**Kick-off: self-flying laser scanner**

State building and surveying departments must measure roofs, façades, plant halls and damaged buildings that people can't safely enter. They will tender for a small battery drone that carries a laser scanner and maps while it flies itself. We plan 200 a year. This is a premium product: results and safety win the tender before price does.

**Scanning**
- Field of 360° by 270°, swept at least four times a second, to 20 m.
- Laser safe for bystanders (class 1).

**Flight**
- 10 minutes (0.17 h) per battery, at a mean draw of no more than 500 W, which our field chargers can replace.
- At most 3 kg ready to fly.
- It passes a 900 mm doorway with 100 mm free on each side.
- It keeps clear of obstacles in daylight and dim light. If it brushes a wall, the propellers must not touch.
- Landings load its feet with up to five times its weight.

**Transport and handling**
- It stows, without tools, in a case space of 600 x 360 x 160 mm.
- Batteries travel as cabin baggage, so 100 Wh each at most.
- A battery is changed by hand. The mapping session must survive a change of two minutes, flight after flight.
- A standard USB type C cable plugs in; allow for a plug moulding of 12.35 x 6.5 mm.

**Environment and upkeep**
- Outdoor use from 5 to 35 °C, sealed to IP54.
- The departments repair in their own workshops. Propellers and landing feet must change with ordinary hand tools.

Processes and suppliers are open.

The designer's answer:

**Ten minutes from a 100 Wh battery**

500 W for 0.17 h is 85 Wh. Four lithium polymer cells of 3.7 V and 6.75 Ah hold 99.9 Wh, which leaves 15% in reserve. The cells alone weigh 512 g.

Hover power depends on weight and disc area. For 2.7 kg (26.5 N) on four 242 mm propellers (0.184 m²), the ideal is 26.5^1.5 / √(2 × 1.2 × 0.184) = 205 W. I assume 0.6 for the blades and 0.8 for motor and drive, which gives 427 W. About 43 W of electronics makes 470 W. At the full 3 kg the same sum gives 543 W, so power sets my mass target of 2.7 kg.

Propellers of 200 mm would need about 560 W. Propellers of 272 mm would save power, but stretch the stowed length to 586 of the 600 mm. I take 242 mm.

**A scanner that sees up and down**

Under the belly, the scanner loses the roof and needs long legs. On top, it loses the floor. In the nose it sees up, down, ahead and to both sides, and the body hides only what lies behind. Propellers and guards stand lower, at the sides and ahead, and shade part of the view down there.

A 45° mirror turns at 100 rev/s on a carrier that turns at 5 rev/s about the body's axis. That gives 20 lines per carrier turn, 18° apart, and the flight fills the gaps. The carrier's yoke and the driver board on it block part of the mirror's turn. With the mirror's axis 17 mm in front of the board, the bare board would hide 2 × atan(16/17) = 87°, and its plugs and wires would bring that to about 103°. For 270° they may hide 90° at most, so the axis stands 29 mm in front of the board. The wires then reach 22 mm out where they lie 25 mm behind the axis, and hide 2 × atan(22/25) = 83°; board and base hide less. At the edge of the 277° that are left, the wires still shade part of the receiver.

Both axes are driven directly:
- **Carrier:** 0.14 kg at about 20 mm radius needs 0.0018 N m to reach speed in a second. The motor gives 0.02 N m, and the rest is for friction.
- **Mirror:** 10 g at about 7 mm radius needs about 0.0003 N m to do the same, and its motor gives 0.004 N m.

The carrier runs on a matched pair of 25 x 32 x 4 bearings. A slip ring feeds it.

**Folding a 600 mm aircraft into a 360 mm case**

Open, the aircraft is about 597 x 526 x 189 mm, so a rigid frame can't enter the case. Four separately folding arms would cut the propeller guard into loose pieces. I hinge each side as one frame, with two rotors and its half of the guard, along the body at x = ±46. Each frame hangs 2° below level and swings down 88° more. Folded, the aircraft measures about 526 x 319 x 121 mm.

This has two consequences:
- The legs reach 123 mm below the hinge, so after folding they would run through the opposite frame. Each leg is therefore pulled down 4.5 mm against a spring and turned 80° inward first.
- The propellers reach inboard of the hinge, so a blade left crosswise would swing into the belly. They must be turned lengthwise before folding.

**Holding the sides open**

Lift and landing both push the frames upward. At full thrust, 1.83 times hover, a side lifts 24.2 N at 113 mm: 2.74 N m. Two 4 mm steel stop pins at 7.1 mm radius take it, at 193 N each. Over the 8.95 mm thick nylon knuckle that is 5.4 MPa.

Standing gives nearly the same, since 6.6 N per foot acts at 213 mm. A landing at five times the weight gives about 990 N and 28 MPa, against a yield of some 45 MPa for PA12. That is with all four feet down. On one side's two feet it doubles to about 56 MPa, above the yield, so the stop pins' seats need metal inserts, which aren't in the model yet.

A 5 mm sprung bolt through each knuckle stops the frame from folding. Its clearance lets the frame sag 0.09 / 7.4 rad = 0.7°, until lift presses it against the stop. The forks are milled from 6061 aluminium, and their pin holes are reamed in line before the slots are cut.

**Hollow frames at 200 sets a year**

Frames, guards and shells need curved cable ducts and thin walls. Injection tools for so many large shapes don't pay at this volume. Carbon laminate would be stiffer, but needs moulds and much handwork. I sinter the shapes in PA12 and paint them.

Nylon alone is too soft for the arms: a hollow arm has a bending stiffness of about 7 N m². A bonded 10 x 10 x 1 carbon tube adds about 30 N m². Guards and knuckles stay nylon and give more in a crash.

Propellers and scanner dome are moulded, because blade shape and optical surface must repeat. The dome's thread is turned afterwards. Most metal parts of scanner and motors are turned or milled from 6061, with related bearing seats cut in one chucking.

**Lift motors under the arms**

Each rotor takes 85 W at the shaft, or 0.12 N m at an expected 7,000 rpm. A direct outrunner of 880 rpm/V gives 9.55 / 880 × 20 A = 0.217 N m at its drive's limit. That leaves 1.83 times hover thrust without a gearbox. Two 4 x 9 x 4 bearings carry each shaft.

Drives in the motor seats would save wires, but sealed nylon can't carry off their heat. They sit under the aluminium deck, on thermal pads. The deck is itself closed in, so how warm drives and pack get at 35 °C has to be worked out. Three phase wires per motor run through the carbon tubes, and one connector per side parts at the hinge.

**Changing the battery with the computer awake**

The pack slides in from the rear and latches with two side catches. Two 40 A blades per pole carry the 34 A of a 500 W draw. The peak of about 80 A is for seconds only; held, it would overload the 60 A fuse and the pack's board. A blown fuse drops the aircraft, so the flight board cuts the drives back: after 2 s above 45 A in all, it holds them to 45 A, which leaves about 1.3 times hover thrust. The flight board's software still needs this limit. Whether fuse and board bear those 2 s is to be tested.

Two backup batteries of 11.1 V and 0.1 Ah store 2.2 Wh. At about 20 W they run computer, radio and flight controller for about six minutes. Charging at 0.15 A would regain only about 45 s per flight. Two minutes need 0.15 × 120 / 45 = 0.4 A, which at 2 C takes both batteries, at 0.2 A each; the 20 W must still be measured.

**Rain, heat and obstacles**

Scanner and pack are sealed separately. On the side frames, gaskets and glued windows close the motor seats, cameras and radars outward, but the cable ducts that join them have small drain holes. At 2 mm these would admit the 1 mm wire of IP5X, so a steel mesh with 0.5 mm openings is glued over each. The body's electronics, with the other cameras and the downward radar, share one dry room with a breather. Locks and hinges lie outside it and drain.

The computer's 12 W go into a finned heat sink in a separate air duct. At 1.4 l/s the air warms by 7 K.

Five cameras look up, down, ahead, left and right. Radars look left, right, back and down for dim light; ahead, the scanner does that work. Blade tips keep about 7 mm from the nearest guard part at their height. Where the guard is open, a wall's edge or a hand can reach them, so both halves run on at nose and tail to 20 mm from the middle. They need the 40 mm gap to fold: on the way down, their ends pass about 11 mm apart.

An edge thin enough for the gap meets the dome or the tail first, if it comes in straight. At the tail, the closer case, it is then still √(139² + 38²) − 121 = 23 mm from the blades. From about 10° aslant it passes beside the body and reaches them: its path then runs 139 × cos 10° − 130 × sin 10° = 114 mm from the rotor's axis, and the blades reach 121 mm. A slanting bar or fingers can still reach them. A push of 10 N bends a free end inward by about 15 mm, where the blades are 69 mm away. Straight ahead, the guard hides the scanner's view from 18° to 34° below the horizon, except at the gap. No radar looks there in dim light; whether the scanner's earlier views cover it must be worked out.

**Assembly and repair**

1. Scanner, motors, side frames and pack are built and tested separately.
2. The deck receives the hinge beams, drives, computer, scanner and electronics tower.
3. The side frames are pinned on and the power board is fitted, then hull and belly close the body.
4. Propellers and battery come last.

A propeller is held by two M3 screws, a leg by one screw and nut. The guards are bonded, so a broken one costs a whole side frame: belly and hull off, connector out, four pins out.

**Check against the brief**

| Target | Verdict |
|---|---|
| 360° x 270° | Missed in part: the scanner's own parts leave about 277°, but propellers and guards shade part of that. Buyer: may the flight fill that shade? |
| Four sweeps a second | Met: five |
| 20 m range | To be tested |
| Class 1 laser | The bought rangefinder is rated class 1; the finished scanner must still be classified |
| 10 minutes at 500 W | Not shown: 470 W is only 6% below the limit, on assumed efficiencies; these must be measured on a thrust stand; flight to be tested |
| 3 kg | Open: 2.7 kg is the target; the parts' masses must be added up |
| Doorway | Met: about 151 mm free each side |
| Obstacles, wall contact | Missed in part: a wall's edge thicker than the 40 mm gaps at nose and tail can't reach the blades, and a thinner one that comes in straight stops 23 mm short of them, but from about 10° aslant it reaches them; a slanting bar or fingers can still pass the gaps. Each gap needs a bridge that parts for folding, still to be designed; the rest to be tested |
| Landing at five times weight | Missed if one side lands first: the nylon knuckle is the weak spot and needs the metal inserts; then to be tested |
| Case, no tools | Met: 526 x 319 x 121 mm |
| 100 Wh | Met: 99.9 Wh; to fly as cabin baggage, the pack must also pass the UN 38.3 tests |
| Two-minute battery change | Not certain flight after flight: 0.4 A for 0.17 h restores just two minutes; the 20 W must still be measured, and a higher draw needs larger backup batteries |
| USB plug | Met: the moulding passes the 13 x 7.4 mm opening, up to the socket on the computer board |
| IP54, 5 to 35 °C | To be tested. The guards' drain holes are a weak spot: their mesh, with 0.5 mm openings, stops the 1 mm wire of IP5X, but must also let water out, and lets fine dust in. The deck's heat is to be calculated |
| Hand-tool repair | Met for propellers and legs |
| 200 a year, premium price | Processes suit the volume; not costed |

design.py (build123d, millimetres) builds the pieces and their assembly, and ends with product, the parts list, where each made piece names the folder of its shop programs. Its other words: bodies: what moves as one, the first standing still; joins: how the copies of a body hold; joints: a tree, each at 0 in the pose drawn; stops: copies that meet at the end of a range; springs: their two ends; cables: drawn only; order: each copy with the way it comes from, and how far; show: about six seconds of the product at work; limbs: a latch, tab or flap that bends as part of its piece; yearly: how many are made in a year; spec: the ratings, loads, sizes and flows of such a product; turn: leaves its place by turning; drives: what moves each axis; balances: it walks, flies, swims or balances. Part 1 of 5:

FILE: design.py
"""The dome points to -y and the aircraft's left is +x. Shells and chassis share the aircraft's datum.
Pieces of a side frame are drawn level and on the left, and are placed drooping about the fold hinge."""
import functools
from math import atan2, cos, degrees, hypot, radians, sin, tan

from build123d import *



# ---- Body
BODY_R, AXIS_Z, WALL = 39, 150, 1.6
DOME_Y, COLLAR_Y, TAIL_Y = -160, -92, 131  # dome centre, collar seam, tail centre
CAMERA_Y, SCOOP_R, EYE_D, EYE_DEPTH, EYE_RING = -78, 49.5, 19, 2.5, (15, 1.2)
SHOULDER_Y, SHOULDER_SLOPE, SHOULDER_FLOOR_Z = 76.5, 38, 117.5
SPLIT_X = 37  # the seam of hull and belly steps down to the hinge axis here
BREATHER_Y, OUTLET_Y, VENT, AIR_SLOT, VENT_PITCH, VENTS = -54, 141, (1.6, 18), (2, 20), 3.6, 7
MESH_T, PLUG_GRIP, PLUG_FLANGE = 0.2, 0.3, (1.2, 0.9)
RIB, BEDDING = 1.2, 0.15  # partitions and ledges, and the gap for their sealant
PARTITION_X, LEDGE_X, LIP_X, LIP_H, COLLAR_LAND_R = 28.2, 34.3, (33.6, 34.7), 2, 35.2
PORT, PORT_Z = (13, 7.4), 128.3  # room for a USB type C plug's overmould (12.35 x 6.5)
BELLY_RADAR_Y, BELLY_RADAR_Z = -9, 114.4

# ---- Battery
PACK_Y, PACK_TOP_Z, PACK_SEAM_Z, BAY_END_Y = -10.5, 175, 153.5, 122
PACK_HALF, PACK_FLOOR_Z, PACK_WALL, PACK_FLOOR, PACK_PLAY, SEAM = 30, 136.7, 2.2, 1.8, 0.4, 0.3
NOSE_Y, NOSE_SEAM_Z, NOSE_TOP_Z, NOSE_R, NOSE_CHAMFER = -26.5, 165, 172, 6, 2.5
OVER_TRAVEL, MATING_GAP = 0.8, 1.4  # the pack can be pushed this far past its catches, and its connector still does not bottom
BAY_SEAL, BAY_SEAL_GAP, BAY_SHIFT = (46, 22, 4), 2.9, OVER_TRAVEL - SEAM  # foam round the connector; it also holds the barbs against their windows
BULKHEAD_Y = (NOSE_Y - BAY_SEAL_GAP - WALL, NOSE_Y - BAY_SEAL_GAP)
LINER_X, LINER_Y = (25.1, 26), (23.5, 82)  # the wall that shuts the cells off from each catch
BUTTON_Y, BUTTON_D, BUTTON_CAP_D, BUTTON_BOSS, BUTTON_TRAVEL = 14, 14, 10, (22, 16, 1), 0.4
RECESS_Y, RECESS_TOP_Z, CATCH_TOP_Z = (35, 80), 171, 162
CATCH_ROOT_Y, CATCH_FOOT_Z, CATCH_RIB, BARB_Y, BARB_Z, BARB, CATCH_ANGLE = 31, 146, 0.8, (70, 78), (147, 151), 1.4, 1.7
RAIL_Z, RAIL_H, RAIL_DEPTH = 141.5, 2, 1.6
TAIL_LIGHT_Z, TAIL_LIGHT_ARC, TAIL_LIGHT_H = 159.5, 56, 1.6
CELL, CELL_Y, CELLS, TAB_X, TAB = (50, 124, 8), 85, 4, 12, (10, 6, 0.3)
FUSE, FUSE_AT = (6.7, 12.5, 10), (-7.5, -3.5, 146)
PAD = (30, 100, 4)  # foam over the cells
PLUG, PLUG_Z, BLADES_X, BLADE, SIGNAL_PINS_X = (40, 14, 14), 149, (-12, -6.5, 6.5, 12), (1, 7, 8), (-2, 0, 2)
SOCKET, KEY_PIN_X, KEY_PIN_D = (36, 12), 16.4, 2.8

# ---- Chassis
DECK_Z, DECK_T, DECK_BOSS_H, DECK_BOSS_D = 136.5, 2.5, 2.5, 5
DECK_HALF, DECK_WING, DECK_FRONT_Y, DECK_WINDOW = 32, 39, -82.5, (23.5, -50.5, -36.5)
BEAM_Y, BEAM_W, BEAM_ARCH, BEAM_FOOT_Z, CHEEK_R, FORK_SLOT = 62.5, 22, (22.5, 129.4), 119.6, 10, (57.8, 68.2)
BEAM_SCREW_X, BEAM_DOWEL_Y, DOWEL_D = 27, 69, 3
HULL_SCREWS = {"front": (27, -78.5), "rear": (35.5, 18)}
TOWER_SCREW, SUNK_HEAD_D = (19, -77), 6.7
MOUNT_R, MOUNT_T, MOUNT_FOOT_X, MOUNT_FOOT_H, MOUNT_END_Y = 30, 6, (22, 32), 8, -56
TOWER_Y, TOWER_HALF, POST_D, POST_H = (-66, -64), 26, 5.5, 5
GNSS, GNSS_Y, BACKUP, BACKUP_AT = (18, 18, 7), -56, (8, 32, 16), (30, -56, 157)

# ---- Fold hinge and its lock
HINGE_X, HINGE_Z, BARREL_R, KNUCKLE_R = 46, 123, 12, 11.5
KNUCKLE_Y, FOLD, DROOP = (58.75, 67.7), 88, 2
HINGE_PLAY, SHELL_PLAY, COVER_EDGE_X = 0.5, 0.5, 50  # the shells stand back from the forks, so that only metal guides the knuckles
WIRE_SLOT_Y, WIRE_WINDOW_Z, GROMMET_T = (-12, 28), (116.1, 125.3), 1.5
SLOT_MIDDLE_Y, ROOT_POWER_Z, ROOT_SIGNAL_Z = sum(WIRE_SLOT_Y) / 2, 119.5, 123.2
PHASE_D, PACK_LEAD_D, SIGNAL_D, HARNESS_D, BAND_HARNESS_D, COAX_D, FLEX_T, RIBBON_T = 1.9, 3.4, 1, 1.2, 1.6, 0.8, 0.4, 0.6  # cables
TOP_PLUG_H, SIDE_PLUG = 6.3, (1.5, 1.5)  # JST SH and Molex Pico-Clasp, mated: the height of a top-entry plug; a side-entry plug's wire height and reach past the board's edge
PHASE_GROUP_Y, LANE_PITCH, SIGNAL_PITCH, LEAD_PITCH = 8.6, 2.4, 1.5, 1.5
WING_SOCKET_X, WING_PLUG_X, WING_PLUG = (26.5, 32.5), (28.5, 37.5), (26, 7)  # the connector of each side frame
PIN_D, BUSH_D, BUSH_L, BUSH_FLANGE = 4, 5.5, 8, (9.5, 0.75)
STOP_D, STOP_R, STOP_ANGLE, STOP_SEAT_D, STOP_SLOT_W = 4, 7.1, 38, 4.1, 4.6
BOLT_D, BOLT_R, BOLT_L, BOLT_TAIL_L, BOLT_TRAVEL = 5, 7.4, 18.8, 16, 12.5
BOLT_NOSE, LOCK_HOLE_D = (0.5, 0.9), 5.1
GUIDE_D, GUIDE_NOSE, GUIDE_HEAD, GUIDE_BORE = 7.5, (7, 6.1), (9.5, 1.5), 5.02
CROSS_PIN, CROSS_PIN_ANGLE, CROSS_SLOT_W, NYLON_PRESS = (2, 12), 55, 2.2, 0.05  # the pin lies in the plane of knob and bolt
SLIDER_R, SLIDER_L, SLIDER_TOP_Z, KNOB_X, KNOB_Z, MAGNET_X = 5.7, 7, 130, (30.5, 35.8), 113.5, 37
MAGNET, HALL_SWITCH = (3, 2), (4, 3, 2)
LOCK_SPRING = {"wire": 0.7, "outer": 9.6, "active_coils": 6, "free_length": 30, "fitted_length": 21}  # 4.5 N shot, 11 N drawn

# ---- Side frame
ROTOR_X, ROTOR_Y = 159, 126
ROOT_X, ARM_ROOT, ARM_W, STRUT_W = (59, 72), (60, 56), 13.5, 11.5
FRAME_TOP_Z, FRAME_FOOT_Z, ROOT_TOP_Z = 125.5, 108, 127
SEAT_D, CAP_D, CAP_T, SEAT_BLEND, EDGE_R = 44, 36, 1.2, 10, 2
CAP_BORE, CAP_LEDGE_T, CAP_LUG, CAP_LUG_ANGLE, CAP_TWIST = 29, 1.2, (15.8, 1, 20), 45, 22  # a bayonet under the cap: each lug's radius, height and arc
CAP_NOTCH = (1.2, 2.5, 0.7)  # two in the rim, for a pin spanner
GASKET_T, GASKET_GAP = 1, 0.7  # foam
TAPER_FROM, FRAME_WALL, ROOT_WALL, ROOT_WALL_FROM = 32, 1.8, 2.6, 42
ARM_SEAM_R, STUB_L = 38, 7  # seams: on each arm from the motor's axis, on each plain strut from the band
SPAR, SPAR_R, SPAR_Z, SPAR_PLAY = (10, 8), (22, 108), 118, 0.15  # the square carbon tube in each arm
TONGUE, TONGUE_PLAY, SADDLE_L = (7.2, 20, 6), 0.15, 10  # the band reaches into each plain strut, and under each pod
POD_D, POD_Z, POD_WALL, POD_PROUD = 33, 121, 1.6, 6.5
POD_TAIL = [(24, POD_D / 2, 0), (29, 16.2, 0.1), (34, 14.5, 0.9), (39, 11.2, 3), (44, 7.8, 5.3), (50, 5, 6.6)]  # back from the face, radius, drop
BEZEL_T, GLASS_D, GLASS_T = 2, 12, 1
CAMERA_W, CAMERA_H, CAMERA_EARS, CAMERA_PLATE, LENS_D = 15, 13, 20, 1.2, 12  # M12 lens

# ---- Guard band, by its inner face
BAND_X, BAND_Y, BAND_R = 292, 255.5, 126
BAND_TOP_Z, BAND_H, BAND_T, BAND_EDGE = 117, 31.5, 6, 2.4
BAND_MID_Z = BAND_TOP_Z - BAND_H / 2
FRONT_TIP_X, REAR_TIP_X, SIDE_SEAM_Y, REAR_SEAM_X = 20, 20, 57, 97  # the tips just pass each other as the frames fold
DUCT, DUCT_Z, DUCT_WALL, LAP = (2.8, 10), 105, 1.2, (1.4, 10, 24)
DRAIN_D, DRAIN_ANGLE, DRAIN_MESH = 2, 66, (6, 2.8, 0.3)  # the mesh over each hole: height, arc and thickness
LIGHT_Z, LIGHT_MIDDLE, LIGHT_ARC, LIGHT_DOTS, LIGHT_DOT_D = 96.5, 46, 31, 24, 1.8
STRIP_H, STRIP_T, STRIP_ARC = 4, 1.2, 35
SIDE_RADAR_L, REAR_RADAR_L, RADAR_BOX_H, RADAR_BOX_T, SIDE_RADAR_OUT, REAR_RADAR_OUT, RADAR_BEVEL = 100, 68, 32.5, 12.5, 6.8, 8, 5
RADAR_COVER_H, RADAR_COVER_T, RADAR, RADAR_EARS = 26, 1.2, (20, 42, 4), 48
RADAR_SEAT, RADAR_LEDGE, RADAR_LIP, RADAR_SCREW_SEAT = -7.5, 1.8, (1, 2), (4.6, 1.7)
LEG_Y, LEG_W, LEG_T, LEG_HUB_R, LEG_FOLD = 89, 10.5, 6.5, 5, 80
LEG_PIVOT, LEG_KNEE, FOOT_X = (BAND_X - LEG_HUB_R, 98), (280.5, 47), 263.5
FORK_CHEEK, FORK_PLAY, FORK_Z, FORK_NOSE_Z, FORK_ROOF_Z = 3.2, 0.3, (89, 110), (95, 108), 105.9
LEG_SPRING = {"wire": 0.6, "outer": 4.6, "active_coils": 23, "free_length": 21.4, "fitted_length": 24.6}  # from crown to crown of its hooks; 2.5 N locked, 6 N pulled
LEG_BORE_D, LEG_PIN, LEG_SCREW_D, HOOK_EYE_D = 5.2, (2, 10), 3, 3.2
LEG_PULL, LEG_HORN_X, LEG_PLAY, HORN_LEAD = 4.5, -1.2, 0.25, 0.5

# ---- Lift motor, down from its mounting face
BELL_D, BELL_Z, MOUNT_Z = 41, (-20, -7.5), 115
PHASE_SLOT_Z = (110.5, 115.6)
SEAT_FLOOR_T, MOTOR_CROSS = 3.5, (16, 19)  # the usual 16 x 19 M3 motor pattern
FLANGE_D, FLANGE_T, STEM_D, STEM_L, SHAFT_D, SHAFT_Z = 27, 4.5, 12, 17, 4, (-27, 2.2)
STATOR_D, STATOR_Z, MAGNET_RING, AIR_GAP, END_TURNS = 35, (-15, -8), 39, 0.3, 2.2
BELL_FLOOR, BELL_HUB_D, BELL_HUB_Z, BELL_WINDOWS, WINDOW_R, SPOKE_W = 2, 19, -23.5, 5, (11, 17.5), 4
SMALL_BEARING, SMALL_RACES, SHIM, CLIP = (4, 9, 4), (5.6, 6.1), (5.5, 0.3), (3.2, 7, 0.6)  # bearing 684
SMALL_SHOULDER_D, PRESS, BOND = 7.6, 0.02, 0.02
JOURNAL_D = SMALL_BEARING[0] - BOND  # slides through both bearings

# ---- Propeller; each row is radius, leading edge, trailing edge, thickness and blade angle
PROP_D, PROP_HUB_D, PROP_HUB_H, PROP_PILOT, PROP_SCREWS = 242, 22, 4.5, 4.1, 12
BLADE_ROWS = [(6, 6.5, -6.5, 3.2, 0), (13, 6.5, -7, 3.2, 8), (22, 7.5, -11, 3, 22), (33, 8.5, -18.5, 2.8, 25.5), (45, 9, -21, 2.6, 23),
              (60, 8.5, -18.5, 2.3, 18.5), (80, 7.5, -14, 1.9, 14.5), (100, 6, -10, 1.6, 12), (114, 4.5, -7.5, 1.3, 10.5), (PROP_D / 2, 2, -5, 1, 10)]
BLADE_EDGE = 0.8  # the blade's edges end in a land
# side, end, hand (1 turns anticlockwise from above) and the angle at which each stands
ROTORS = {"front left": (1, -1, -1, 146), "rear left": (1, 1, 1, 92), "front right": (-1, -1, 1, 88), "rear right": (-1, 1, -1, 108)}

# ---- Lidar head, forward from the collar seam
RING_Z, DOME_C, DOME_T, DOME_DRAFT = (10, 11.5), COLLAR_Y - DOME_Y, 2, 0.6
DOME_THREAD_D, DOME_THREAD_Z, SEAL_D, SEAL_GROOVE, SEAL_CORD = 75, (18, 22.5), 75.4, (73, 13, 15), 1.5  # M75 x 1
SPIGOT_GROOVE, SPIGOT_RING, DESICCANT = (38.4, -2.6, -1.2), (38, 1), (5, 14, 3.4)
REGISTER_LEAD, REGISTER_LEAD_ANGLE = 0.8, 20  # the mount's lead-in for the spigot's O-ring, ISO 3601-2
BASE_NECK_D, BASE_SPIGOT, BASE_PCD, BASE_FRONT = 54, (40, 4), 47, 22.5
BIG_BEARING, BIG_RACES, BIG_SHOULDER_D, BIG_NIP = (25, 32, 4), (27.6, 29.4), 30, 0.1  # two bearings 6705, back to back; the retainer nips their outer rings
RETAINER, RETAINER_PCD, THREE_SCREWS = (52, 1.5), 45, (30, 150, 270)
GLOW_BACK, GLOW_GROOVE, GLOW_PCD, LIGHT_BOARD_R, COLLAR_FLANGE_T = 8, (32.6, 36.2, 1.6), 60.4, (27.5, 37), 2
CARRIER_STATOR, CARRIER_MAGNET, CARRIER_MOTOR_Z, NUT_ROOM_D = (36, 22.6), (22, 17), (2, 8), 34
HUB_THREAD_D, NUT, HUB_SHOULDER_D, HUB_FLANGE, HUB_TOP, HUB_PILOT, HUB_BORE = 24, (28.5, 4), 27, 44, 31, (18, 1.5), (13, 8)
BIG_DISC, BIG_DISC_Z, BIG_READER_R = (64, 40), (26.7, 27.5), 29.5
SLIP_RING, SLIP_FLANGE, SLIP_SCREWS, SLIP_RECESS, SLIP_ROTOR_D, SLIP_SLEEVE_L = (12.4, 14.5, 20.5), (24, 2.5), 19, 0.8, 7.8, 5
YOKE_CHEEK_X, YOKE_R, YOKE_HALF, YOKE_FLOOR, YOKE_BORE, SPACER = (14, 19), 13, 16, 4, 20, (4, 3)
BARREL_D, BARREL_END, BARREL_BORE, BARREL_PLAY, SPINDLE_BEARINGS = 25, 32.5, 21, 0.03, (14, 21)  # along the mirror axis
CLOCK_X, CLOCK_SCREW_L, CLOCK_HOLE_D = sum(YOKE_CHEEK_X) / 2, 4, 2.05  # the set screw that clocks each barrel
MIRROR_HEAD_D, MIRROR_HEAD_X, MIRROR, SMALL_DISC, SPINDLE_END = 19, (-7.6, 12), (24, 17, 1), (8, 0.5), 34.5
MIRROR_BACKING, MIRROR_FLANGE_T, RELIEF_R, WEIGHT, WEIGHT_OFFSET = 1.6, 1, 2.2, (12, 2), 1.25
MIRROR_MOTOR_X, MIRROR_MAGNET_D, LASER, RECEIVER_T, DIODE = (27, 31), 9, (4, 5), 4, (3.2, 1)
OPTIC, FOCAL, GLASS_INDEX, CONIC = (16, 4.5), 14, 1.78, -0.7  # a moulded asphere; the index is that at 830 nm
DIODE_X, BACK_FOCUS = BARREL_END - RECEIVER_T - DIODE[1], FOCAL - OPTIC[1] / GLASS_INDEX
OPTIC_BACK_X = round(DIODE_X - BACK_FOCUS, 1)
WIRE_HOLE_D, STATOR_WIRE_R, BARREL_WIRE_X, NUT_FLATS = 3, 15, 25.6, 27
BIG_READER, SMALL_READER, SMALL_READER_R = (5, 6, 3.2), (3.4, 3, 1.1), 7.2

# ---- Boards: size, screw holes and the places of their connectors, each in its own plane
ESC, ESC_T, ESC_X, ESC_Y, ESC_HOLES = (24, 40), 1.6, 12.5, {-1: -13, 1: 29}, [(-8.8, -9), (8.8, -9)]
GAP_PAD, GAP_PAD_Y = (22, 4, DECK_BOSS_H + 0.3), 7.8
ESC_PHASES, ESC_SUPPLY, ESC_SIGNAL = [(x, 17) for x in (-7.5, 0, 7.5)], [(-3.5, -17), (3.5, -17)], (0, -9)
POWER_Y, POWER_T, POWER_SIZE, POWER_TAB = -38, 1.6, (26.5, -12.5, 24), (19, -29.4)
POWER_HOLES = [(x, z) for x in (-23, 23) for z in (2, 17)]
POWER_OUT_Z, POWER_OUT_X, PAD_PITCH = -27, {-1: (9, 16), 1: (2, 5.5)}, 2.6
POWER_PLUGS = {"computer": (0, -22.6), "supply": (-13.5, 20), "sensors": (13.5, 20), "backup": (21.5, 9.5)}
FLIGHT, FLIGHT_T, FLIGHT_Z, FLIGHT_HOLES, FLIGHT_POST_H = (39, 29), 1.6, 154, [(-16.3, 11.3), (16.3, 11.3)], 3
FLIGHT_COLUMNS, FLIGHT_ROWS = (-13.5, -4.5, 4.5, 13.5), (-11, -5.4, 0.2, 5.8, 11.4)
FLIGHT_PLUGS = {"left lock": (0, 0), "front left": (1, 0), "front right": (2, 0), "right lock": (3, 0), "left band": (0, 1), "rear left": (1, 1), "rear right": (2, 1), "right band": (3, 1),
                "supply": (3, 3), "sensors": (0, 2), "lidar": (1, 3), "belly radar": (1, 2), "computer": (2, 2), "light ring": (1, 4), "satellite": (2, 4)}
SCAN, SCAN_T, SCAN_Z, SCAN_HOLES = (26, 32), 1, 153, [(-8.5, -13), (8.5, 13)]
SCAN_PLUGS, SCAN_LEAD = {"supply": (-1, -1), "motor": (7.2, -1), "encoder": (1, 1), "onward": (-7.9, 1)}, (21.5, 159.5)  # each plug's place and edge; the lead's hole in the tower
COMPUTER_Y, COMPUTER_T, COMPUTER_HALF, COMPUTER_TIP = (77, 142, 158.5), 1.6, 28, 9
COMPUTER_HOLES = [(x, y) for x in (-24, 24) for y in (93, 121)]
COMPUTER_PLUGS = {"ahead": -23.4, "right": -18.6, "up": -13.8, "flight": -7.2, "supply": 0, "down": 4.6, "left": 9.4, "lidar": 16, "blower": 23}
COMPUTER_PLUG_Y, ANTENNA_PLUGS = 81, (20, 130.5, 5.4)
MODULE, MODULE_Y, RADIO, RADIO_Y, THERMAL_PAD_T = (38, 36, 4), 107, (22, 17, 2.4), 139.5, 1
USB_SOCKET, USB_SOCKET_Y = (8.9, 7.3, 3.2), 154.95  # its face stands just proud of the board's tip
SINK_L, SINK_BASE, SINK_FIN, SINK_PITCH, SINK_FINS, SINK_R, SINK_FOOT, SINK_RIM = 40, 2, 1, 2.8, 13, 36.6, (19.6, 27, 2), 3
BLOWER, BLOWER_Y, BLOWER_Z, IMPELLER_D = (35, 35, 7), 65.5, 117, 29
ANTENNA, ANTENNA_Y, ANTENNA_Z = (9, 18, 0.3), (90, 110), 145
BMS, BMS_T, BMS_Y, BMS_Z, BMS_HOLES = (50, 31), 1.2, 6.5, 167.8, [(-21.5, 7), (21.5, 7)]
BMS_PADS = {"cell minus": (-13, -2.5), "cell plus": (-12, 11.5), "pack minus": (16.5, -3), "second minus": (16.5, 3.6), "pack plus": (-12, 5), "taps": (12, 10.5), "data": (2, -13), "light": (21, 13), "thermistor": (-21, 13)}
WIRE_PAD_D, LUG_PAD_D, TAP_PITCH, TAP_ORDER, LIGHT_BOARD_T, LIGHT_BOARD_LEAD = 1.7, 3, 2.4, (0, -1, 1), 1, (34.3, 75)

PITCH = {2: 0.4, 3: 0.5}
CLEARANCE = {2: 2.4, 3: 3.4}
PILOT = {2.2: 1.75, 2.9: 2.3}
WASHER = (7, 3.2, 0.5)

# ======================================================================== features and datums
ADD, CUT, KEEP = Mode.ADD, Mode.SUBTRACT, Mode.INTERSECT
LOW = (Align.CENTER, Align.CENTER, Align.MIN)
FAR = 400
SIDES = (1, -1)


def polar(r, angle, centre=(0, 0)):
    return centre[0] + r * cos(radians(angle)), centre[1] + r * sin(radians(angle))


def level(z):
    """Sketch plane (x, y) at that height; it extrudes upward."""
    return Plane.XY.offset(z)


def across(y):
    """Sketch plane (x, z) at that station; it extrudes forward, to -y."""
    return Plane.XZ.offset(-y)


def along(x):
    """Sketch plane (y, z) at that offset; it extrudes to +x."""
    return Plane.YZ.offset(x)


def outline(corners, plane=Plane.XY):
    """A sketch through the corners (u, v), or (u, v, radius) where they are rounded."""
    turn = sum(a[0] * b[1] - b[0] * a[1] for a, b in zip(corners, corners[1:] + corners[:1]))
    with BuildSketch(plane) as sketch:
        Polygon(*[c[:2] for c in (corners if turn > 0 else corners[::-1])], align=None)
        for u, v, r in (c for c in corners if len(c) > 2):
            fillet(sketch.vertices().sort_by_distance((u, v, 0))[0], r)
    return sketch.sketch


def both_sides(half):
    """The corners of an outline that is symmetric about u = 0."""
    return half + [(-c[0], *c[1:]) for c in half[::-1] if c[0]]


def block(x, y, z, mode=ADD):
    """Feature: a block between two values on each axis."""
    with Locations((sum(x) / 2, sum(y) / 2, sum(z) / 2)):
        Box(abs(x[1] - x[0]), abs(y[1] - y[0]), abs(z[1] - z[0]), mode=mode)


def rod(d, a, b, mode=ADD):
    """Feature: a round boss, or a hole, from point a to point b."""
    way = Vector(b) - Vector(a)
    with Locations(Plane(a, z_dir=way)):
        Cylinder(d / 2, way.length, align=LOW, mode=mode)


def turned(profile, mode=ADD, plane=Plane.XY):
    """Feature: the profile (radius, height) revolved about the plane's normal."""
    revolve(outline(profile, Plane(plane.origin, plane.x_dir, -plane.y_dir)), Axis(plane.origin, plane.z_dir), mode=mode)


def tube(outer, inner, z0, z1, mode=ADD):
    """Feature: a ring about z."""
    turned([(inner / 2, z0), (outer / 2, z0), (outer / 2, z1), (inner / 2, z1)], mode)


def tapped(d, at, way, depth):
    """Feature: a blind metric thread, with its core hole three pitches deeper."""
    start, way = Vector(at), Vector(way)
    rod(d, start, start + way * depth, CUT)
    rod(d - PITCH[d], start, start + way * (depth + 3 * PITCH[d]), CUT)


def plate(size, r, plane=Plane.XY):
    """A sketch of a rectangle with round corners."""
    with BuildSketch(plane) as sketch:
        RectangleRounded(size[0], size[1], r)
    return sketch.sketch


def span(half, middle=0):
    return middle - half, middle + half


def pair(x, y=0):
    return [(x, y), (-x, y)]


def mirrored(piece, about=Plane.YZ):
    with BuildPart() as part:
        add(mirror(piece, about, mode=Mode.PRIVATE))
    return part.part


LEFT_DROOP = Pos(HINGE_X, 0, HINGE_Z) * Rot(0, DROOP, 0) * Pos(-HINGE_X, 0, -HINGE_Z)
WING = {1: LEFT_DROOP, -1: Rot(0, 0, 180) * LEFT_DROOP * Rot(0, 0, 180)}
HINGE = (HINGE_X, HINGE_Z)
CORNER = (BAND_X - BAND_R, BAND_Y - BAND_R)
UNDER_DECK = DECK_Z - DECK_T
BOARD_SEAT_Z = UNDER_DECK - DECK_BOSS_H
LOCK_Y = BEAM_Y - BEAM_W / 2
ARM_ANGLE = degrees(atan2(ROTOR_Y - ARM_ROOT[1], ROTOR_X - ARM_ROOT[0]))
ARM = Pos(ROTOR_X, ROTOR_Y) * Rot(0, 0, ARM_ANGLE + 180)  # x runs from the motor's axis to the root


# ======================================================================== side frames and guards
POD_CAMERA = -BEZEL_T - 0.5 - CAMERA_H
REAR_RADAR_X = REAR_TIP_X + REAR_RADAR_L / 2


def pod_planes(forward):
    """Each camera pod's face, with its normal outward."""
    planes = [Plane((BAND_X + POD_PROUD, -ROTOR_Y, POD_Z), (0, 1, 0), (1, 0, 0))]
    return planes + [Plane((ROTOR_X, -BAND_Y - POD_PROUD, POD_Z), (1, 0, 0), (0, -1, 0))] * forward


def frame_plan(inset=0.0):
    """Root bar, arms, seats and struts from above; with an inset, the ducts inside them."""
    reach = (ROTOR_X - ARM_ROOT[0], ROTOR_Y - ARM_ROOT[1])
    root = (ROOT_X[0] + inset, ROOT_X[1] - inset) if inset else (HINGE_X - 2 * KNUCKLE_R, ROOT_X[1])
    with BuildSketch() as plan:
        with Locations((sum(root) / 2, 0)):
            Rectangle(root[1] - root[0], 2 * (KNUCKLE_Y[0] if inset else KNUCKLE_Y[1]))
        for s in SIDES:
            with Locations((ROTOR_X, s * ROTOR_Y)):
                Circle(SEAT_D / 2 - 2.5 * inset)
                Rectangle(hypot(*reach) - inset, ARM_W - 2 * inset, 180 + s * degrees(atan2(reach[1], reach[0])), (Align.MIN, Align.CENTER))
                Rectangle(BAND_X + DUCT_WALL + inset - ROTOR_X, STRUT_W - 2 * inset, 0, (Align.MIN, Align.CENTER))
                Rectangle(BAND_Y + DUCT_WALL + inset - ROTOR_Y, STRUT_W - 2 * inset, s * 90, (Align.MIN, Align.CENTER))
        if not inset:
            on_seat = [v for v in plan.vertices() if abs(hypot(v.X - ROTOR_X, abs(v.Y) - ROTOR_Y) - SEAT_D / 2) < 0.01]
            fillet(on_seat, SEAT_BLEND)
            fillet([v for v in plan.vertices() if HINGE_X < v.X < ROOT_X[1] + 0.01], 2 * SEAT_BLEND)
    return plan.sketch


def frame_side(inset=0.0):
    """The frame from the front: knuckle, falling shoulder, level seats and tapering side struts."""
    top = polar(KNUCKLE_R, 90 - SHOULDER_SLOPE, HINGE)
    bend_x = top[0] + (top[1] - ROOT_TOP_Z) / tan(radians(SHOULDER_SLOPE))
    seat_in, end = ROTOR_X - TAPER_FROM, BAND_X + 2 * DUCT_WALL + inset
    upper = [(*top,), (bend_x, ROOT_TOP_Z, 16), (seat_in, FRAME_TOP_Z, 200), (ROTOR_X + TAPER_FROM, FRAME_TOP_Z), (end, BAND_TOP_Z)]
    lower = [(end, FRAME_FOOT_Z), (seat_in, FRAME_FOOT_Z, 200), (ROOT_X[0] - 2, HINGE_Z - KNUCKLE_R, 100), (HINGE_X, HINGE_Z - KNUCKLE_R)]
    corners = [(x, z - inset, *r) for x, z, *r in upper] + [(x, z + inset, *r) for x, z, *r in lower]
    with BuildSketch(across(FAR)) as side:
        add(outline(corners + [HINGE]))
        if not inset:
            with Locations(HINGE):
                Circle(KNUCKLE_R)
    return side.sketch


@functools.cache
def frame_form(inset=0.0):
    """The frame's outer form, or with an inset the room inside it."""
    with BuildPart() as form:
        extrude(frame_plan(inset), AXIS_Z)
        extrude(frame_side(inset), 2 * FAR, mode=KEEP)
        for s in SIDES:
            fall = (FRAME_TOP_Z - BAND_TOP_Z) / (BAND_Y + 2 * DUCT_WALL - ROTOR_Y - TAPER_FROM)
            ramp = [(s * (ROTOR_Y + TAPER_FROM + run), FRAME_TOP_Z - inset - fall * run) for run in (-5, ROTOR_Y)]
            extrude(outline(ramp + [(ramp[1][0], AXIS_Z), (ramp[0][0], AXIS_Z)], along(ROTOR_X - STRUT_W)), 2 * STRUT_W, mode=CUT)
        if not inset:
            upright = [f for f in form.faces() if abs(f.normal_at().Z) < 1e-4 and f.center().X > HINGE_X - 1]
            flanks = [f for f in upright if f.center().X < BAND_X and abs(f.center().Y) < BAND_Y]
            seams = [e for f in flanks for e in f.edges() if abs(e.tangent_at(0.5).Z) < 0.9999 or e.geom_type != GeomType.LINE]
            fillet(seams, EDGE_R)
    return form.part


def pod_form(inset=0.0):
    """A barrel behind the face, and a tail that sinks into the strut; with an inset, the room inside."""
    r, barrel = POD_D / 2 - inset, -POD_TAIL[0][0]
    with BuildPart() as pod:
        turned([(0, 1), (r, 1), (r, barrel), (0, barrel)] if inset else [(0, 0), (r, 0, 1.2), (r, barrel), (0, barrel)])
        for k, (back, radius, drop) in enumerate(POD_TAIL[: -1 if inset else None]):
            with BuildSketch(level(-back)), Locations((0, -drop)):
                Circle(radius - inset * (1 + k / 8))
        loft()
    return pod.part


def arm_block(r, half, z, mode=ADD):
    """Feature: a block along the rear arm, between two distances from the motor's axis."""
    with Locations(ARM):
        block(r, span(half), z, mode)


@functools.cache
def rear_half():
    """The hollow frame from its middle to the rear: root bar, knuckle, arm, motor seat and two struts. The arm is solid round its spar, and the wall is thicker at its root."""
    root, seat_wall = ((0, ROTOR_X - SEAT_D), (ROOT_WALL_FROM, FAR), (0, FAR)), CAP_D / 2 + WALL
    with BuildPart() as ducts:
        add(frame_form(FRAME_WALL))
        block(*root, CUT)
        arm_block((seat_wall, SPAR_R[1]), ARM_W, (0, FAR), CUT)
    with BuildPart() as root_duct:
        add(frame_form(ROOT_WALL))
        block(*root, KEEP)
        arm_block((0, SPAR_R[1]), ARM_W, (0, FAR), CUT)
    ledge = FRAME_TOP_Z - CAP_T - GASKET_GAP
    with BuildPart() as notch:
        corner_strip((CAP_BORE / 2 - 1, CAP_LUG[0] + 0.3), CAP_LEDGE_T, CAP_LUG[2] + 2)
    with BuildPart() as frame:
        add(frame_form())
        block((0, FAR), (-FAR, 0), (0, FAR), CUT)
        # between the knuckles the root bar passes round the body's barrel
        block((0, ROOT_X[0]), span(KNUCKLE_Y[0]), (0, FAR), CUT)
        add(ducts.part, mode=CUT)
        add(root_duct.part, mode=CUT)
        # motor seat: floor with a walled pilot recess below, a room for cables above, and a ledge for the cap's bayonet
        seat = lambda z: (ROTOR_X, ROTOR_Y, z)
        rod(2 * seat_wall + 0.2, seat(FRAME_FOOT_Z + 1), seat(MOUNT_Z + SEAT_FLOOR_T))
        rod(CAP_D + 2, seat(ledge - CAP_LEDGE_T), seat(FRAME_TOP_Z - CAP_T / 2))
        rod(CAP_D, seat(0), seat(MOUNT_Z - 1.5), CUT)
        rod(FLANGE_D + 0.4, seat(0), seat(MOUNT_Z), CUT)
        rod(CLIP[1] + 2, seat(0), seat(FAR), CUT)
        rod(CAP_BORE, seat(MOUNT_Z + SEAT_FLOOR_T), seat(FAR), CUT)
        rod(CAP_D + 0.4, seat(ledge), seat(FAR), CUT)
        with Locations(seat(ledge - CAP_LEDGE_T / 2)), PolarLocations(0, 3, CAP_LUG_ANGLE + CAP_TWIST):
            add(notch.part, mode=CUT)
        with Locations(seat(ledge - CAP_LEDGE_T)), PolarLocations(CAP_D / 2 - 1.5, 3, CAP_LUG_ANGLE - 0.75 * CAP_LUG[2]):
            Box(3.6, 2.4, 2 * CAP_LUG[1])
        for u, v in motor_holes():
            rod(CLEARANCE[3], (ROTOR_X + u, ROTOR_Y + v, 0), (ROTOR_X + u, ROTOR_Y + v, FAR), CUT)
        # the spar's socket; beyond it the signal leads rise into the seat, and the phases drop through a slot that is potted
        arm_block(SPAR_R, SPAR[0] / 2 + SPAR_PLAY, span(SPAR[0] / 2 + SPAR_PLAY, SPAR_Z), CUT)
        arm_block((SPAR_R[1], SPAR_R[1] + 4), SPAR[1] / 2, span(SPAR[1] / 2, SPAR_Z), CUT)
        arm_block((seat_wall, SPAR_R[0]), SPAR[1] / 2, (PHASE_SLOT_Z[0], ledge - CAP_LEDGE_T), CUT)
        arm_block((CAP_BORE / 2, seat_wall), SPAR[1] / 2, PHASE_SLOT_Z, CUT)
        # knuckle: bore for the bush, holes for the lock bolt, and the arc in which the stop pin runs
        for d, (x, z) in knuckle_holes():
            rod(d, (x, 0, z), (x, ROTOR_Y, z), CUT)
        extrude(stop_slot(), KNUCKLE_Y[1] - KNUCKLE_Y[0] + 2, mode=CUT)
    return frame.part


def motor_holes():
    return [(s * MOTOR_CROSS[0] / 2, 0) for s in SIDES] + [(0, s * MOTOR_CROSS[1] / 2) for s in SIDES]


def stop_lead(width):
    """The angle by which the middle of an end of that width lies beyond the stop pin's."""
    return degrees((width - STOP_D) / 2 / STOP_R)


def knuckle_holes():
    """The bush's bore, the stop pin's seat when the frame is open, and the lock bolt's holes when it is open and when it is folded."""
    return [(BUSH_D, HINGE), (STOP_SEAT_D, polar(STOP_R, STOP_ANGLE + DROOP + stop_lead(STOP_SEAT_D), HINGE))] + [(LOCK_HOLE_D, polar(BOLT_R, 180 + DROOP + turn, HINGE)) for turn in (0, FOLD)]


def stop_slot():
    """It begins short of the pin's seat, and ends where the pin meets it when the frame is folded."""
    short = 4 * stop_lead(STOP_SLOT_W)
    with BuildSketch(across(KNUCKLE_Y[1] + 1)) as slot:
        with BuildLine(mode=Mode.PRIVATE) as path:
            CenterArc(HINGE, STOP_R, STOP_ANGLE + DROOP + short, FOLD - short - stop_lead(STOP_SLOT_W))
        SlotArc(path.edge(), STOP_SLOT_W)
    return slot.sketch


def strut_block(lengthwise, run, half, z, mode=ADD):
    """Feature: a block on a rear strut, between two distances from the band."""
    if lengthwise:
        block(span(half, ROTOR_X), [BAND_Y - v for v in run], z, mode)
    else:
        block([BAND_X - v for v in run], span(half, ROTOR_Y), z, mode)


@functools.cache
def strut_piece(lengthwise, *run):
    """A solid length of a rear strut."""
    with BuildPart() as piece:
        add(frame_form())
        strut_block(lengthwise, run, STRUT_W, (0, FAR), KEEP)
    return piece.part


@functools.cache
def make_left_root_frame():
    """Root bar, both knuckles and both arms in one piece, so that the hinge's holes are reamed in line."""
    with BuildPart() as half:
        add(rear_half())
        arm_block((ARM_SEAM_R + 0.1, FAR), FAR, (0, FAR), KEEP)
    with BuildPart() as root:
        add(half.part)
        mirror(half.part, Plane.XZ)
        block((HINGE_X, ROOT_X[0] + ROOT_WALL), WIRE_SLOT_Y, WIRE_WINDOW_Z, CUT)
    return root.part


def make_right_root_frame():
    return mirrored(make_left_root_frame())


@functools.cache
def seat_frame(*plain):
    """A motor seat with its two struts, drawn at the left rear. A plain strut ends at the band's stub, with a slot from below for its tongue."""
    with BuildPart() as frame:
        add(rear_half())
        arm_block((ARM_SEAM_R, FAR), FAR, (0, FAR), CUT)
        for lengthwise in plain:
            reach = STUB_L + TONGUE[1] + TONGUE_PLAY
            add(strut_piece(lengthwise, 0, reach - 1))
            strut_block(lengthwise, (-STUB_L, STUB_L + 0.1), STRUT_W, (0, FAR), CUT)
            strut_block(lengthwise, (0, reach), TONGUE[0] / 2 + TONGUE_PLAY, (0, FRAME_FOOT_Z + TONGUE[2]), CUT)
    return frame.part


def make_left_rear_frame():
    return seat_frame(True, False)


@functools.cache
def front_frame(forward):
    """The front seat's side strut ends in a camera pod, and with forward its lengthwise strut does too."""
    with BuildPart() as frame:
        add(mirrored(seat_frame() if forward else seat_frame(True), Plane.XZ))
        for face in pod_planes(forward):
            at = lambda u, w: face.from_local_coords((u, 0, w))
            add(face.location * pod_form())
            add(face.location * pod_form(POD_WALL), mode=CUT)
            low = Vector(0, 0, -POD_TAIL[-1][2])
            rod(STRUT_W / 2, at(0, -POD_TAIL[2][0]) + low, at(0, -POD_TAIL[-1][0] - 2) + low, CUT)
            bore = POD_D / 2 - POD_WALL
            turned([(bore - 1.2, -BEZEL_T), (bore + 0.5, -BEZEL_T), (bore + 0.5, -2 * BEZEL_T), (bore - 1.2, -2 * BEZEL_T)], plane=face)
            for u in span(CAMERA_EARS / 2):
                rod(POST_D, at(u, POD_CAMERA), at(u, POD_CAMERA - 8))
                extrude(outline([(u, -1), (u * 1.55, -1), (u * 1.55, 1), (u, 1)], face.offset(POD_CAMERA - 8)), 8)
                rod(PILOT[2.2], at(u, POD_CAMERA), at(u, POD_CAMERA - 7), CUT)
        block((BAND_X + DUCT_WALL, BAND_X + DUCT_WALL + DUCT[0]), span(STRUT_W / 2, -ROTOR_Y), (0, POD_Z), CUT)
    return frame.part


def make_left_front_frame():
    return front_frame(False)


def make_right_front_frame():
    return mirrored(front_frame(True))


def make_right_rear_frame():
    return mirrored(make_left_rear_frame())


def make_arm_spar():
    with BuildPart() as spar:
        block(SPAR_R, span(SPAR[0] / 2), span(SPAR[0] / 2))
        block(SPAR_R, span(SPAR[1] / 2), span(SPAR[1] / 2), CUT)
    return spar.part


def wire_slots():
    """Place and size of the slots that grip each motor's phases and the signal leads, from the grommet's middle, with room for the outer wires' bends."""
    middle_z, lean = sum(WIRE_WINDOW_Z) / 2, GROMMET_T
    phases = [((y, ROOT_POWER_Z - middle_z), (2 * LANE_PITCH + PHASE_D + lean, PHASE_D)) for y in span(PHASE_GROUP_Y + lean / 2)]
    return phases + [((-lean / 2, ROOT_SIGNAL_Z - middle_z), (2 * SIGNAL_PITCH + BAND_HARNESS_D + lean, BAND_HARNESS_D))]


FRAME_GROMMET = (WIRE_SLOT_Y[1] - WIRE_SLOT_Y[0], WIRE_WINDOW_Z[1] - WIRE_WINDOW_Z[0], GROMMET_T), wire_slots()


def grommet(size, slots):
    with BuildPart() as sheet:
        with BuildSketch():
            Rectangle(*size[:2])
            for place, slot in slots:
                with Locations(place):
                    SlotOverall(*slot, mode=CUT)
        extrude(amount=size[2])
    return sheet.part


def make_wire_grommet():
    return grommet(*FRAME_GROMMET)


def make_seat_cap():
    """It is pressed onto its gasket and twisted, so that three lugs pass under the seat's ledge; the motor's screws lie beneath it."""
    post, under = (CAP_BORE / 2 - 1.5, CAP_BORE / 2 - 0.3), -GASKET_GAP - CAP_LEDGE_T
    lug = outline([(post[0], 0), (post[1], 0), (post[1], under), (CAP_LUG[0], under), (CAP_LUG[0], under - CAP_LUG[1]), (post[0], under - CAP_LUG[1])], Plane.XZ)
    with BuildPart() as cap:
        Cylinder(CAP_D / 2, CAP_T, align=LOW)
        chamfer(cap.edges().sort_by(Axis.Z)[-1], 0.3)
        for s in SIDES:
            block((s * (CAP_D / 2 - CAP_NOTCH[0]), s * CAP_D), span(CAP_NOTCH[1] / 2), (CAP_T - CAP_NOTCH[2], FAR), CUT)
        for angle in range(0, 360, 120):
            revolve(lug.rotate(Axis.Z, angle - CAP_LUG[2] / 2), Axis.Z, CAP_LUG[2])
    return cap.part


CAP_GASKET = (CAP_D + 0.2, 2 * CAP_LUG[0] + 0.8)


def make_cap_gasket():
    return ring(*CAP_GASKET, 0, GASKET_T)


def make_pod_bezel():
    """A dished face with a raised ring round the window."""
    r, glass = POD_D / 2 - POD_WALL - 0.2, GLASS_D / 2 + 0.1
    with BuildPart() as bezel:
        turned([(glass - 1.3, -BEZEL_T), (r, -BEZEL_T), (r, 0), (r - 1.5, 0), (glass + 1.6, -0.8), (glass + 1, 0), (glass, 0), (glass, -GLASS_T), (glass - 1.3, -GLASS_T)])
    return bezel.part


def band_section(plane):
    """Flat inside, convex outside; u runs outward from the inner face and v up from the middle."""
    h = BAND_H / 2
    with BuildSketch(plane) as section:
        with BuildLine():
            Polyline((BAND_EDGE, h), (0, h), (0, -h), (BAND_EDGE, -h))
            ThreePointArc((BAND_EDGE, -h), (BAND_T, 0), (BAND_EDGE, h))
        make_face()
        fillet(section.vertices().group_by(Axis.X)[-1], 1.2)
    return section.sketch


def duct_section(plane):
    with BuildSketch(plane) as section:
        with Locations((DUCT_WALL + DUCT[0] / 2, DUCT_Z - BAND_MID_Z)):
            SlotOverall(DUCT[1], DUCT[0], 90)
    return section.sketch


def sweep_band(section, end_x, mode=ADD, arc=90):
    """Feature: the section run along the side and round the rear corner; if it goes all round, on across the rear."""
    side = Plane((BAND_X, CORNER[1], BAND_MID_Z), (1, 0, 0), (0, -1, 0))
    extrude(section(side), CORNER[1] - SIDE_SEAM_Y, mode=mode)
    revolve(section(side), Axis((*CORNER, 0), (0, 0, 1)), arc, mode=mode)
    if arc == 90:
        extrude(section(Plane((CORNER[0], BAND_Y, BAND_MID_Z), (0, 1, 0), (1, 0, 0))), end_x - CORNER[0], mode=mode)


def corner_strip(r, half_height, arc, mode=ADD):
    """Feature: a strip about the origin between two radii, centred on +x."""
    section = outline([(r[0], -half_height), (r[1], -half_height), (r[1], half_height), (r[0], half_height)], Plane.XZ)
    revolve(section.rotate(Axis.Z, -arc / 2), Axis.Z, arc, mode=mode)


def light_dots(d, reach):
    for k in range(LIGHT_DOTS):
        angle = LIGHT_ARC * (k / (LIGHT_DOTS - 1) - 0.5)
        rod(d, (*polar(BAND_R + STRIP_T + 0.4, angle), 0), (*polar(BAND_R + reach, angle), 0))


def make_light_guide():
    """A comb of pegs that carries the strip's light out through the guard."""
    with BuildPart() as guide:
        corner_strip((BAND_R + STRIP_T, BAND_R + 2 * STRIP_T), STRIP_H / 2, STRIP_ARC)
        light_dots(LIGHT_DOT_D - 0.2, BAND_T - 0.7)
    return guide.part


def make_light_strip():
    with BuildPart() as strip:
        corner_strip((BAND_R, BAND_R + STRIP_T), STRIP_H / 2, STRIP_ARC)
    return strip.part


def make_drain_mesh():
    """It is glued over a drain hole, on the guard's inner face."""
    with BuildPart() as mesh:
        corner_strip((BAND_R - DRAIN_MESH[2], BAND_R), DRAIN_MESH[0] / 2, DRAIN_MESH[1])
    return mesh.part

@functools.cache
def guard(tip_x, side_pod=False, end_pod=False):
    """A quarter of the guard band, drawn at the left rear; without a tip it ends at the rear radar."""
    end_x = tip_x + BAND_H / 2 if tip_x else REAR_SEAM_X
    with BuildPart() as lights:
        corner_strip((BAND_R - 1, BAND_R + 2 * STRIP_T), STRIP_H / 2 + 0.2, STRIP_ARC + 0.4)
        light_dots(LIGHT_DOT_D + 0.1, 2 * BAND_T)
        with Locations((*polar(BAND_R + DUCT_WALL + 1, -STRIP_ARC / 2 - 1), 2)):
            Box(2.4, 8, 7, rotation=(0, 0, -STRIP_ARC / 2 - 1))
    fork_y = span(LEG_W / 2 + FORK_PLAY, LEG_Y)
    with BuildPart() as band:
        sweep_band(band_section, end_x)
        if tip_x:
            end = Plane((end_x, BAND_Y, BAND_MID_Z), (0, 1, 0), (1, 0, 0))
            revolve(split(band_section(end), level(BAND_MID_Z), mode=Mode.PRIVATE), Axis(end.origin, (0, -1, 0)), 180)
        # a saddle for each camera pod; for a plain strut a stub, and a tongue that is bonded in shear
        for lengthwise, pod, way in ((False, side_pod, Vector(1, 0, 0)), (True, end_pod, Vector(0, 1, 0))):
            if pod:
                face = Vector(ROTOR_X, BAND_Y, POD_Z) if lengthwise else Vector(BAND_X, ROTOR_Y, POD_Z)
                with BuildPart(mode=Mode.PRIVATE) as saddle:
                    rod(POD_D + 2 * WALL, face + way, face - way * SADDLE_L)
                    block(span(FAR), span(FAR), (0, FRAME_FOOT_Z), KEEP)
                add(saddle.part)
                rod(POD_D + 0.1, face + way * POD_D, face - way * POD_D, CUT)
            else:
                add(strut_piece(lengthwise, -0.5, STUB_L))
                strut_block(lengthwise, (STUB_L - 1, STUB_L + TONGUE[1]), TONGUE[0] / 2, (FRAME_FOOT_Z, FRAME_FOOT_Z + TONGUE[2]))
        sweep_band(duct_section, end_x, CUT, DRAIN_ANGLE + 1 if tip_x else 90)
        rod(DRAIN_D, *[(*polar(r, DRAIN_ANGLE, CORNER), DUCT_Z - DUCT[1] / 2 + DUCT[0] / 2) for r in (BAND_R - 1, BAND_R + DUCT_WALL + DUCT[0] / 2)], CUT)
        add(Pos(*CORNER, LIGHT_Z) * Rot(0, 0, LIGHT_MIDDLE) * lights.part, mode=CUT)
        # fork for the leg; it stays above the propeller's plane, and its roof has a lead-in for the horn
        nose, catch = LEG_PIVOT[0] - LEG_HUB_R, LEG_PIVOT[0] + LEG_HORN_X + LEG_PLAY
        cheek = [(BAND_X + 0.5, FORK_Z[0]), (nose, FORK_NOSE_Z[0], 4), (nose, FORK_NOSE_Z[1], 4), (BAND_X + 0.5, FORK_Z[1])]
        room = [(0, 0), (BAND_X, 0), (BAND_X, FORK_ROOF_Z), (catch + HORN_LEAD, FORK_ROOF_Z), (catch, FORK_ROOF_Z + HORN_LEAD), (catch, FAR), (0, FAR)]
        with BuildPart(mode=Mode.PRIVATE) as fork:
            extrude(outline(cheek, across(fork_y[1] + FORK_CHEEK)), fork_y[1] - fork_y[0] + 2 * FORK_CHEEK)
            extrude(outline(room, across(fork_y[1])), fork_y[1] - fork_y[0], mode=CUT)
        add(fork.part)
        rod(3.2, (LEG_PIVOT[0], SIDE_SEAM_Y, LEG_PIVOT[1]), (LEG_PIVOT[0], ROTOR_Y, LEG_PIVOT[1]), CUT)
    return band.part


def make_left_rear_guard():
    return guard(0)


def make_right_rear_guard():
    return mirrored(guard(REAR_TIP_X))


def make_left_front_guard():
    return mirrored(guard(FRONT_TIP_X, True), Plane.XZ)


def make_right_front_guard():
    return mirrored(mirrored(guard(FRONT_TIP_X, True, True), Plane.XZ))


def radar_cover_size(length, inset):
    """Length, height and corner radius."""
    return length - (RADAR_BOX_H - RADAR_COVER_H) - 2 * inset, RADAR_COVER_H - 2 * inset, 10 - inset


def radar_cover_outline(length, out, inset):
    with BuildSketch(along(out - RADAR_COVER_T)) as cover:
        RectangleRounded(*radar_cover_size(length, inset))
    return cover.sketch


def radar_housing(length, out, seams):
    """A flat box in the run of the band, with x outward from the band's inner face. It laps each guard that it meets."""
    back = out - RADAR_BOX_T
    with BuildPart() as box:
        extrude(plate((length, RADAR_BOX_H), 12, along(back)), RADAR_BOX_T)
        fillet(box.edges().filter_by(Plane.YZ), 1.2)
        for y in seams:
            way = 1 if y > 0 else -1
            bevel = [(back, way * (length / 2 - RADAR_BEVEL)), (-LAP[0], way * length / 2), (-LAP[0], way * length), (back, way * length)]
            extrude(outline(bevel), RADAR_BOX_H, both=True, mode=CUT)
            extrude(band_section(across(max(y, way * RADAR_EARS / 2))), abs(y) - RADAR_EARS / 2)
            block((-LAP[0], 0), (way * RADAR_EARS / 2, y + way * LAP[1]), span(LAP[2] / 2))
            extrude(duct_section(across(max(y, 0))), abs(y), mode=CUT)
        extrude(radar_cover_outline(length, out - GASKET_GAP, 0), RADAR_COVER_T + GASKET_GAP, mode=CUT)
        extrude(radar_cover_outline(length, out, RADAR_LEDGE), WALL + RADAR_COVER_T - RADAR_BOX_T, mode=CUT)
        for y in span(RADAR_EARS / 2):
            rod(POST_D + 1.5, (back + 1, y, 0), (out + RADAR_SEAT, y, 0))
            rod(CLEARANCE[2], (back, y, 0), (out, y, 0), CUT)
            rod(RADAR_SCREW_SEAT[0], (back, y, 0), (back + RADAR_SCREW_SEAT[1], y, 0), CUT)
    return box.part


def radar_cover(length, out, mark=False):
    """Two screws from the housing's back pass the radar's ears, and draw the cover onto its gasket by these bosses."""
    with BuildPart() as cover:
        extrude(radar_cover_outline(length, out, 0.2), RADAR_COVER_T)
        extrude(radar_cover_outline(length, out, RADAR_LEDGE + 0.3), -RADAR_LIP[1])
        extrude(radar_cover_outline(length, out, RADAR_LEDGE + 0.3 + RADAR_LIP[0]), -RADAR_LIP[1], mode=CUT)
        for y in span(RADAR_EARS / 2):
            rod(POST_D, (out + RADAR_SEAT + CAMERA_PLATE, y, 0), (out - RADAR_COVER_T, y, 0))
            rod(PILOT[2.2], (out + RADAR_SEAT, y, 0), (out - 0.8, y, 0), CUT)
        if mark:
            with BuildSketch(along(out)):
                with Locations((-length / 3, 0)):
                    SlotOverall(9, 1.6)
            extrude(amount=-0.35, mode=CUT)
    return cover.part


RADAR_GASKET = (0.1, RADAR_LEDGE)


def radar_gasket(length):
    with BuildPart() as gasket:
        with BuildSketch():
            for inset, mode in zip(RADAR_GASKET, (ADD, CUT)):
                RectangleRounded(*radar_cover_size(length, inset), mode=mode)
        extrude(amount=GASKET_T)
    return gasket.part


def make_side_radar_gasket():
    return radar_gasket(SIDE_RADAR_L)


def make_rear_radar_gasket():
    return radar_gasket(REAR_RADAR_L)


def make_side_radar_housing():
    return radar_housing(SIDE_RADAR_L, SIDE_RADAR_OUT, span(SIDE_SEAM_Y))


def make_rear_radar_housing():
    return radar_housing(REAR_RADAR_L, REAR_RADAR_OUT, [REAR_RADAR_X - REAR_SEAM_X])


def make_side_radar_cover():
    return radar_cover(SIDE_RADAR_L, SIDE_RADAR_OUT, True)


def make_rear_radar_cover():
    return radar_cover(REAR_RADAR_L, REAR_RADAR_OUT)


UPPER_HOOK_Z = (LEG_SCREW_D + LEG_SPRING["wire"]) / 2
LOWER_HOOK_Z = UPPER_HOOK_Z - LEG_SPRING["fitted_length"]
LEG_PIN_Z = LOWER_HOOK_Z + (LEG_PIN[0] + LEG_SPRING["wire"]) / 2


def coil(spring):
    return ring(spring["outer"], spring["outer"] - 2 * spring["wire"], 0, spring["fitted_length"])


def make_leg_spring():
    """One hook goes round the leg's screw, the other round its pin."""
    eye = (HOOK_EYE_D + LEG_SPRING["wire"]) / 2
    with BuildPart() as spring:
        add(coil(LEG_SPRING))
        for z in (eye, LEG_SPRING["fitted_length"] - eye):
            rod(HOOK_EYE_D, (0, -LEG_W, z), (0, LEG_W, z), CUT)
    return spring.part


def make_leg():
    """A curved leg about its pivot. A spring in its bore draws it up along its slot, so that its horn snaps behind the fork's roof; it is pulled down to fold.
    One flat on its head meets the guard when it is down, the other when it is folded."""
    floor = lambda x: HINGE_Z - (HINGE_Z - (x - HINGE_X) * sin(radians(DROOP))) / cos(radians(DROOP))
    own = lambda x, z: (x - LEG_PIVOT[0], z - LEG_PIVOT[1])
    heel, r, inner = BAND_TOP_Z - BAND_H - LEG_PIVOT[1], LEG_HUB_R, -LEG_BORE_D / 2 - RIB
    tops, feet = [(r - LEG_T, heel), (r, heel)], [own(x, floor(x)) for x in span(LEG_T / 2, FOOT_X)]
    with BuildPart() as leg:
        with BuildSketch(across(LEG_W / 2)):
            with BuildLine():
                for top, x, foot in zip(tops, span(LEG_T / 2, LEG_KNEE[0]), feet):
                    ThreePointArc(top, own(x, LEG_KNEE[1]), foot)
                Line(*tops)
                Line(*feet)
            make_face()
        extrude(amount=LEG_W)
        fillet(leg.edges().filter_by(GeomType.CIRCLE), 1.5)
        shoulder = polar(r, 90 + LEG_FOLD, polar(r, LEG_FOLD, (0, LEG_PULL)))
        head = [tops[1], (r, LEG_PULL + r * tan(radians(LEG_FOLD / 2)), r + 0.5), (*shoulder, 0.6), (inner, -r / 2, 4), tops[0]]
        extrude(outline(head, across(LEG_W / 2)), LEG_W)
        extrude(outline([(inner, 0), (0, 0), (0, LEG_PIN_Z - 6), (inner + 0.5, LEG_PIN_Z - 11), (inner, LEG_PIN_Z)], across(LEG_BORE_D / 2 + RIB)), LEG_BORE_D + 2 * RIB)
        under, tip = FORK_ROOF_Z - LEG_PLAY - LEG_PIVOT[1], shoulder[1] - 2 * HORN_LEAD
        extrude(outline([(LEG_HORN_X, under), (FAR, under), (FAR, tip + 2), (LEG_HORN_X - 2, tip + 2), (LEG_HORN_X, tip)], across(LEG_W)), 2 * LEG_W, mode=CUT)
        rod(LEG_BORE_D, (0, 0, FAR), (0, 0, LEG_PIN_Z - LEG_PIN[0]), CUT)
        rod(LEG_PIN[0] + 0.1, (0, -LEG_W, LEG_PIN_Z), (0, LEG_W, LEG_PIN_Z), CUT)
        with BuildSketch(across(LEG_W / 2)), Locations((0, LEG_PULL / 2)):
            SlotCenterToCenter(LEG_PULL, 3.2, 90)
        extrude(amount=LEG_W, mode=CUT)
    return leg.part


# ======================================================================== propellers and lift motors
def blade_section(r, lead, trail, thick, angle, hand):
    """A cambered section across the blade at radius r, pitched about the blade's axis."""
    chord, land = lead - trail, BLADE_EDGE / 2
    at = lambda f, h: (r, hand * ((u := lead - f * chord) * cos(radians(angle)) - h * sin(radians(angle))), u * sin(radians(angle)) + h * cos(radians(angle)))
    camber, swell = 0.035 * chord * min(angle / 10, 1), thick / 2 - land
    shape = [(0, 0, 0), (0.12, 0.5, 0.8), (0.35, 1, 1), (0.7, 0.75, 0.6), (1, 0, 0)]
    with BuildLine() as edge:
        for s in SIDES:
            Spline(*[at(f, camber * c + s * (land + swell * t)) for f, c, t in shape])
        for f in (0, 1):
            Line(at(f, land), at(f, -land))
    return Face(edge.wire())


@functools.cache
def propeller(hand):
    """Two twisted blades on a hub; hand 1 lifts when it turns anticlockwise seen from above."""
    r, h = PROP_HUB_D / 2, PROP_HUB_H / 2
    with BuildPart() as prop:
        turned([(0, -h), (r - 0.1, -h), (r, 0), (r - 0.1, h), (0, h)])
        blade = loft([blade_section(*row, hand) for row in BLADE_ROWS], mode=Mode.PRIVATE)
        with PolarLocations(0, 2):
            add(blade)
        Hole(PROP_PILOT / 2)
        with GridLocations(PROP_SCREWS, 0, 2, 1):
            Hole(1.6)
    return prop.part


def make_anticlockwise_propeller():
    return propeller(1)


def make_clockwise_propeller():
    return propeller(-1)
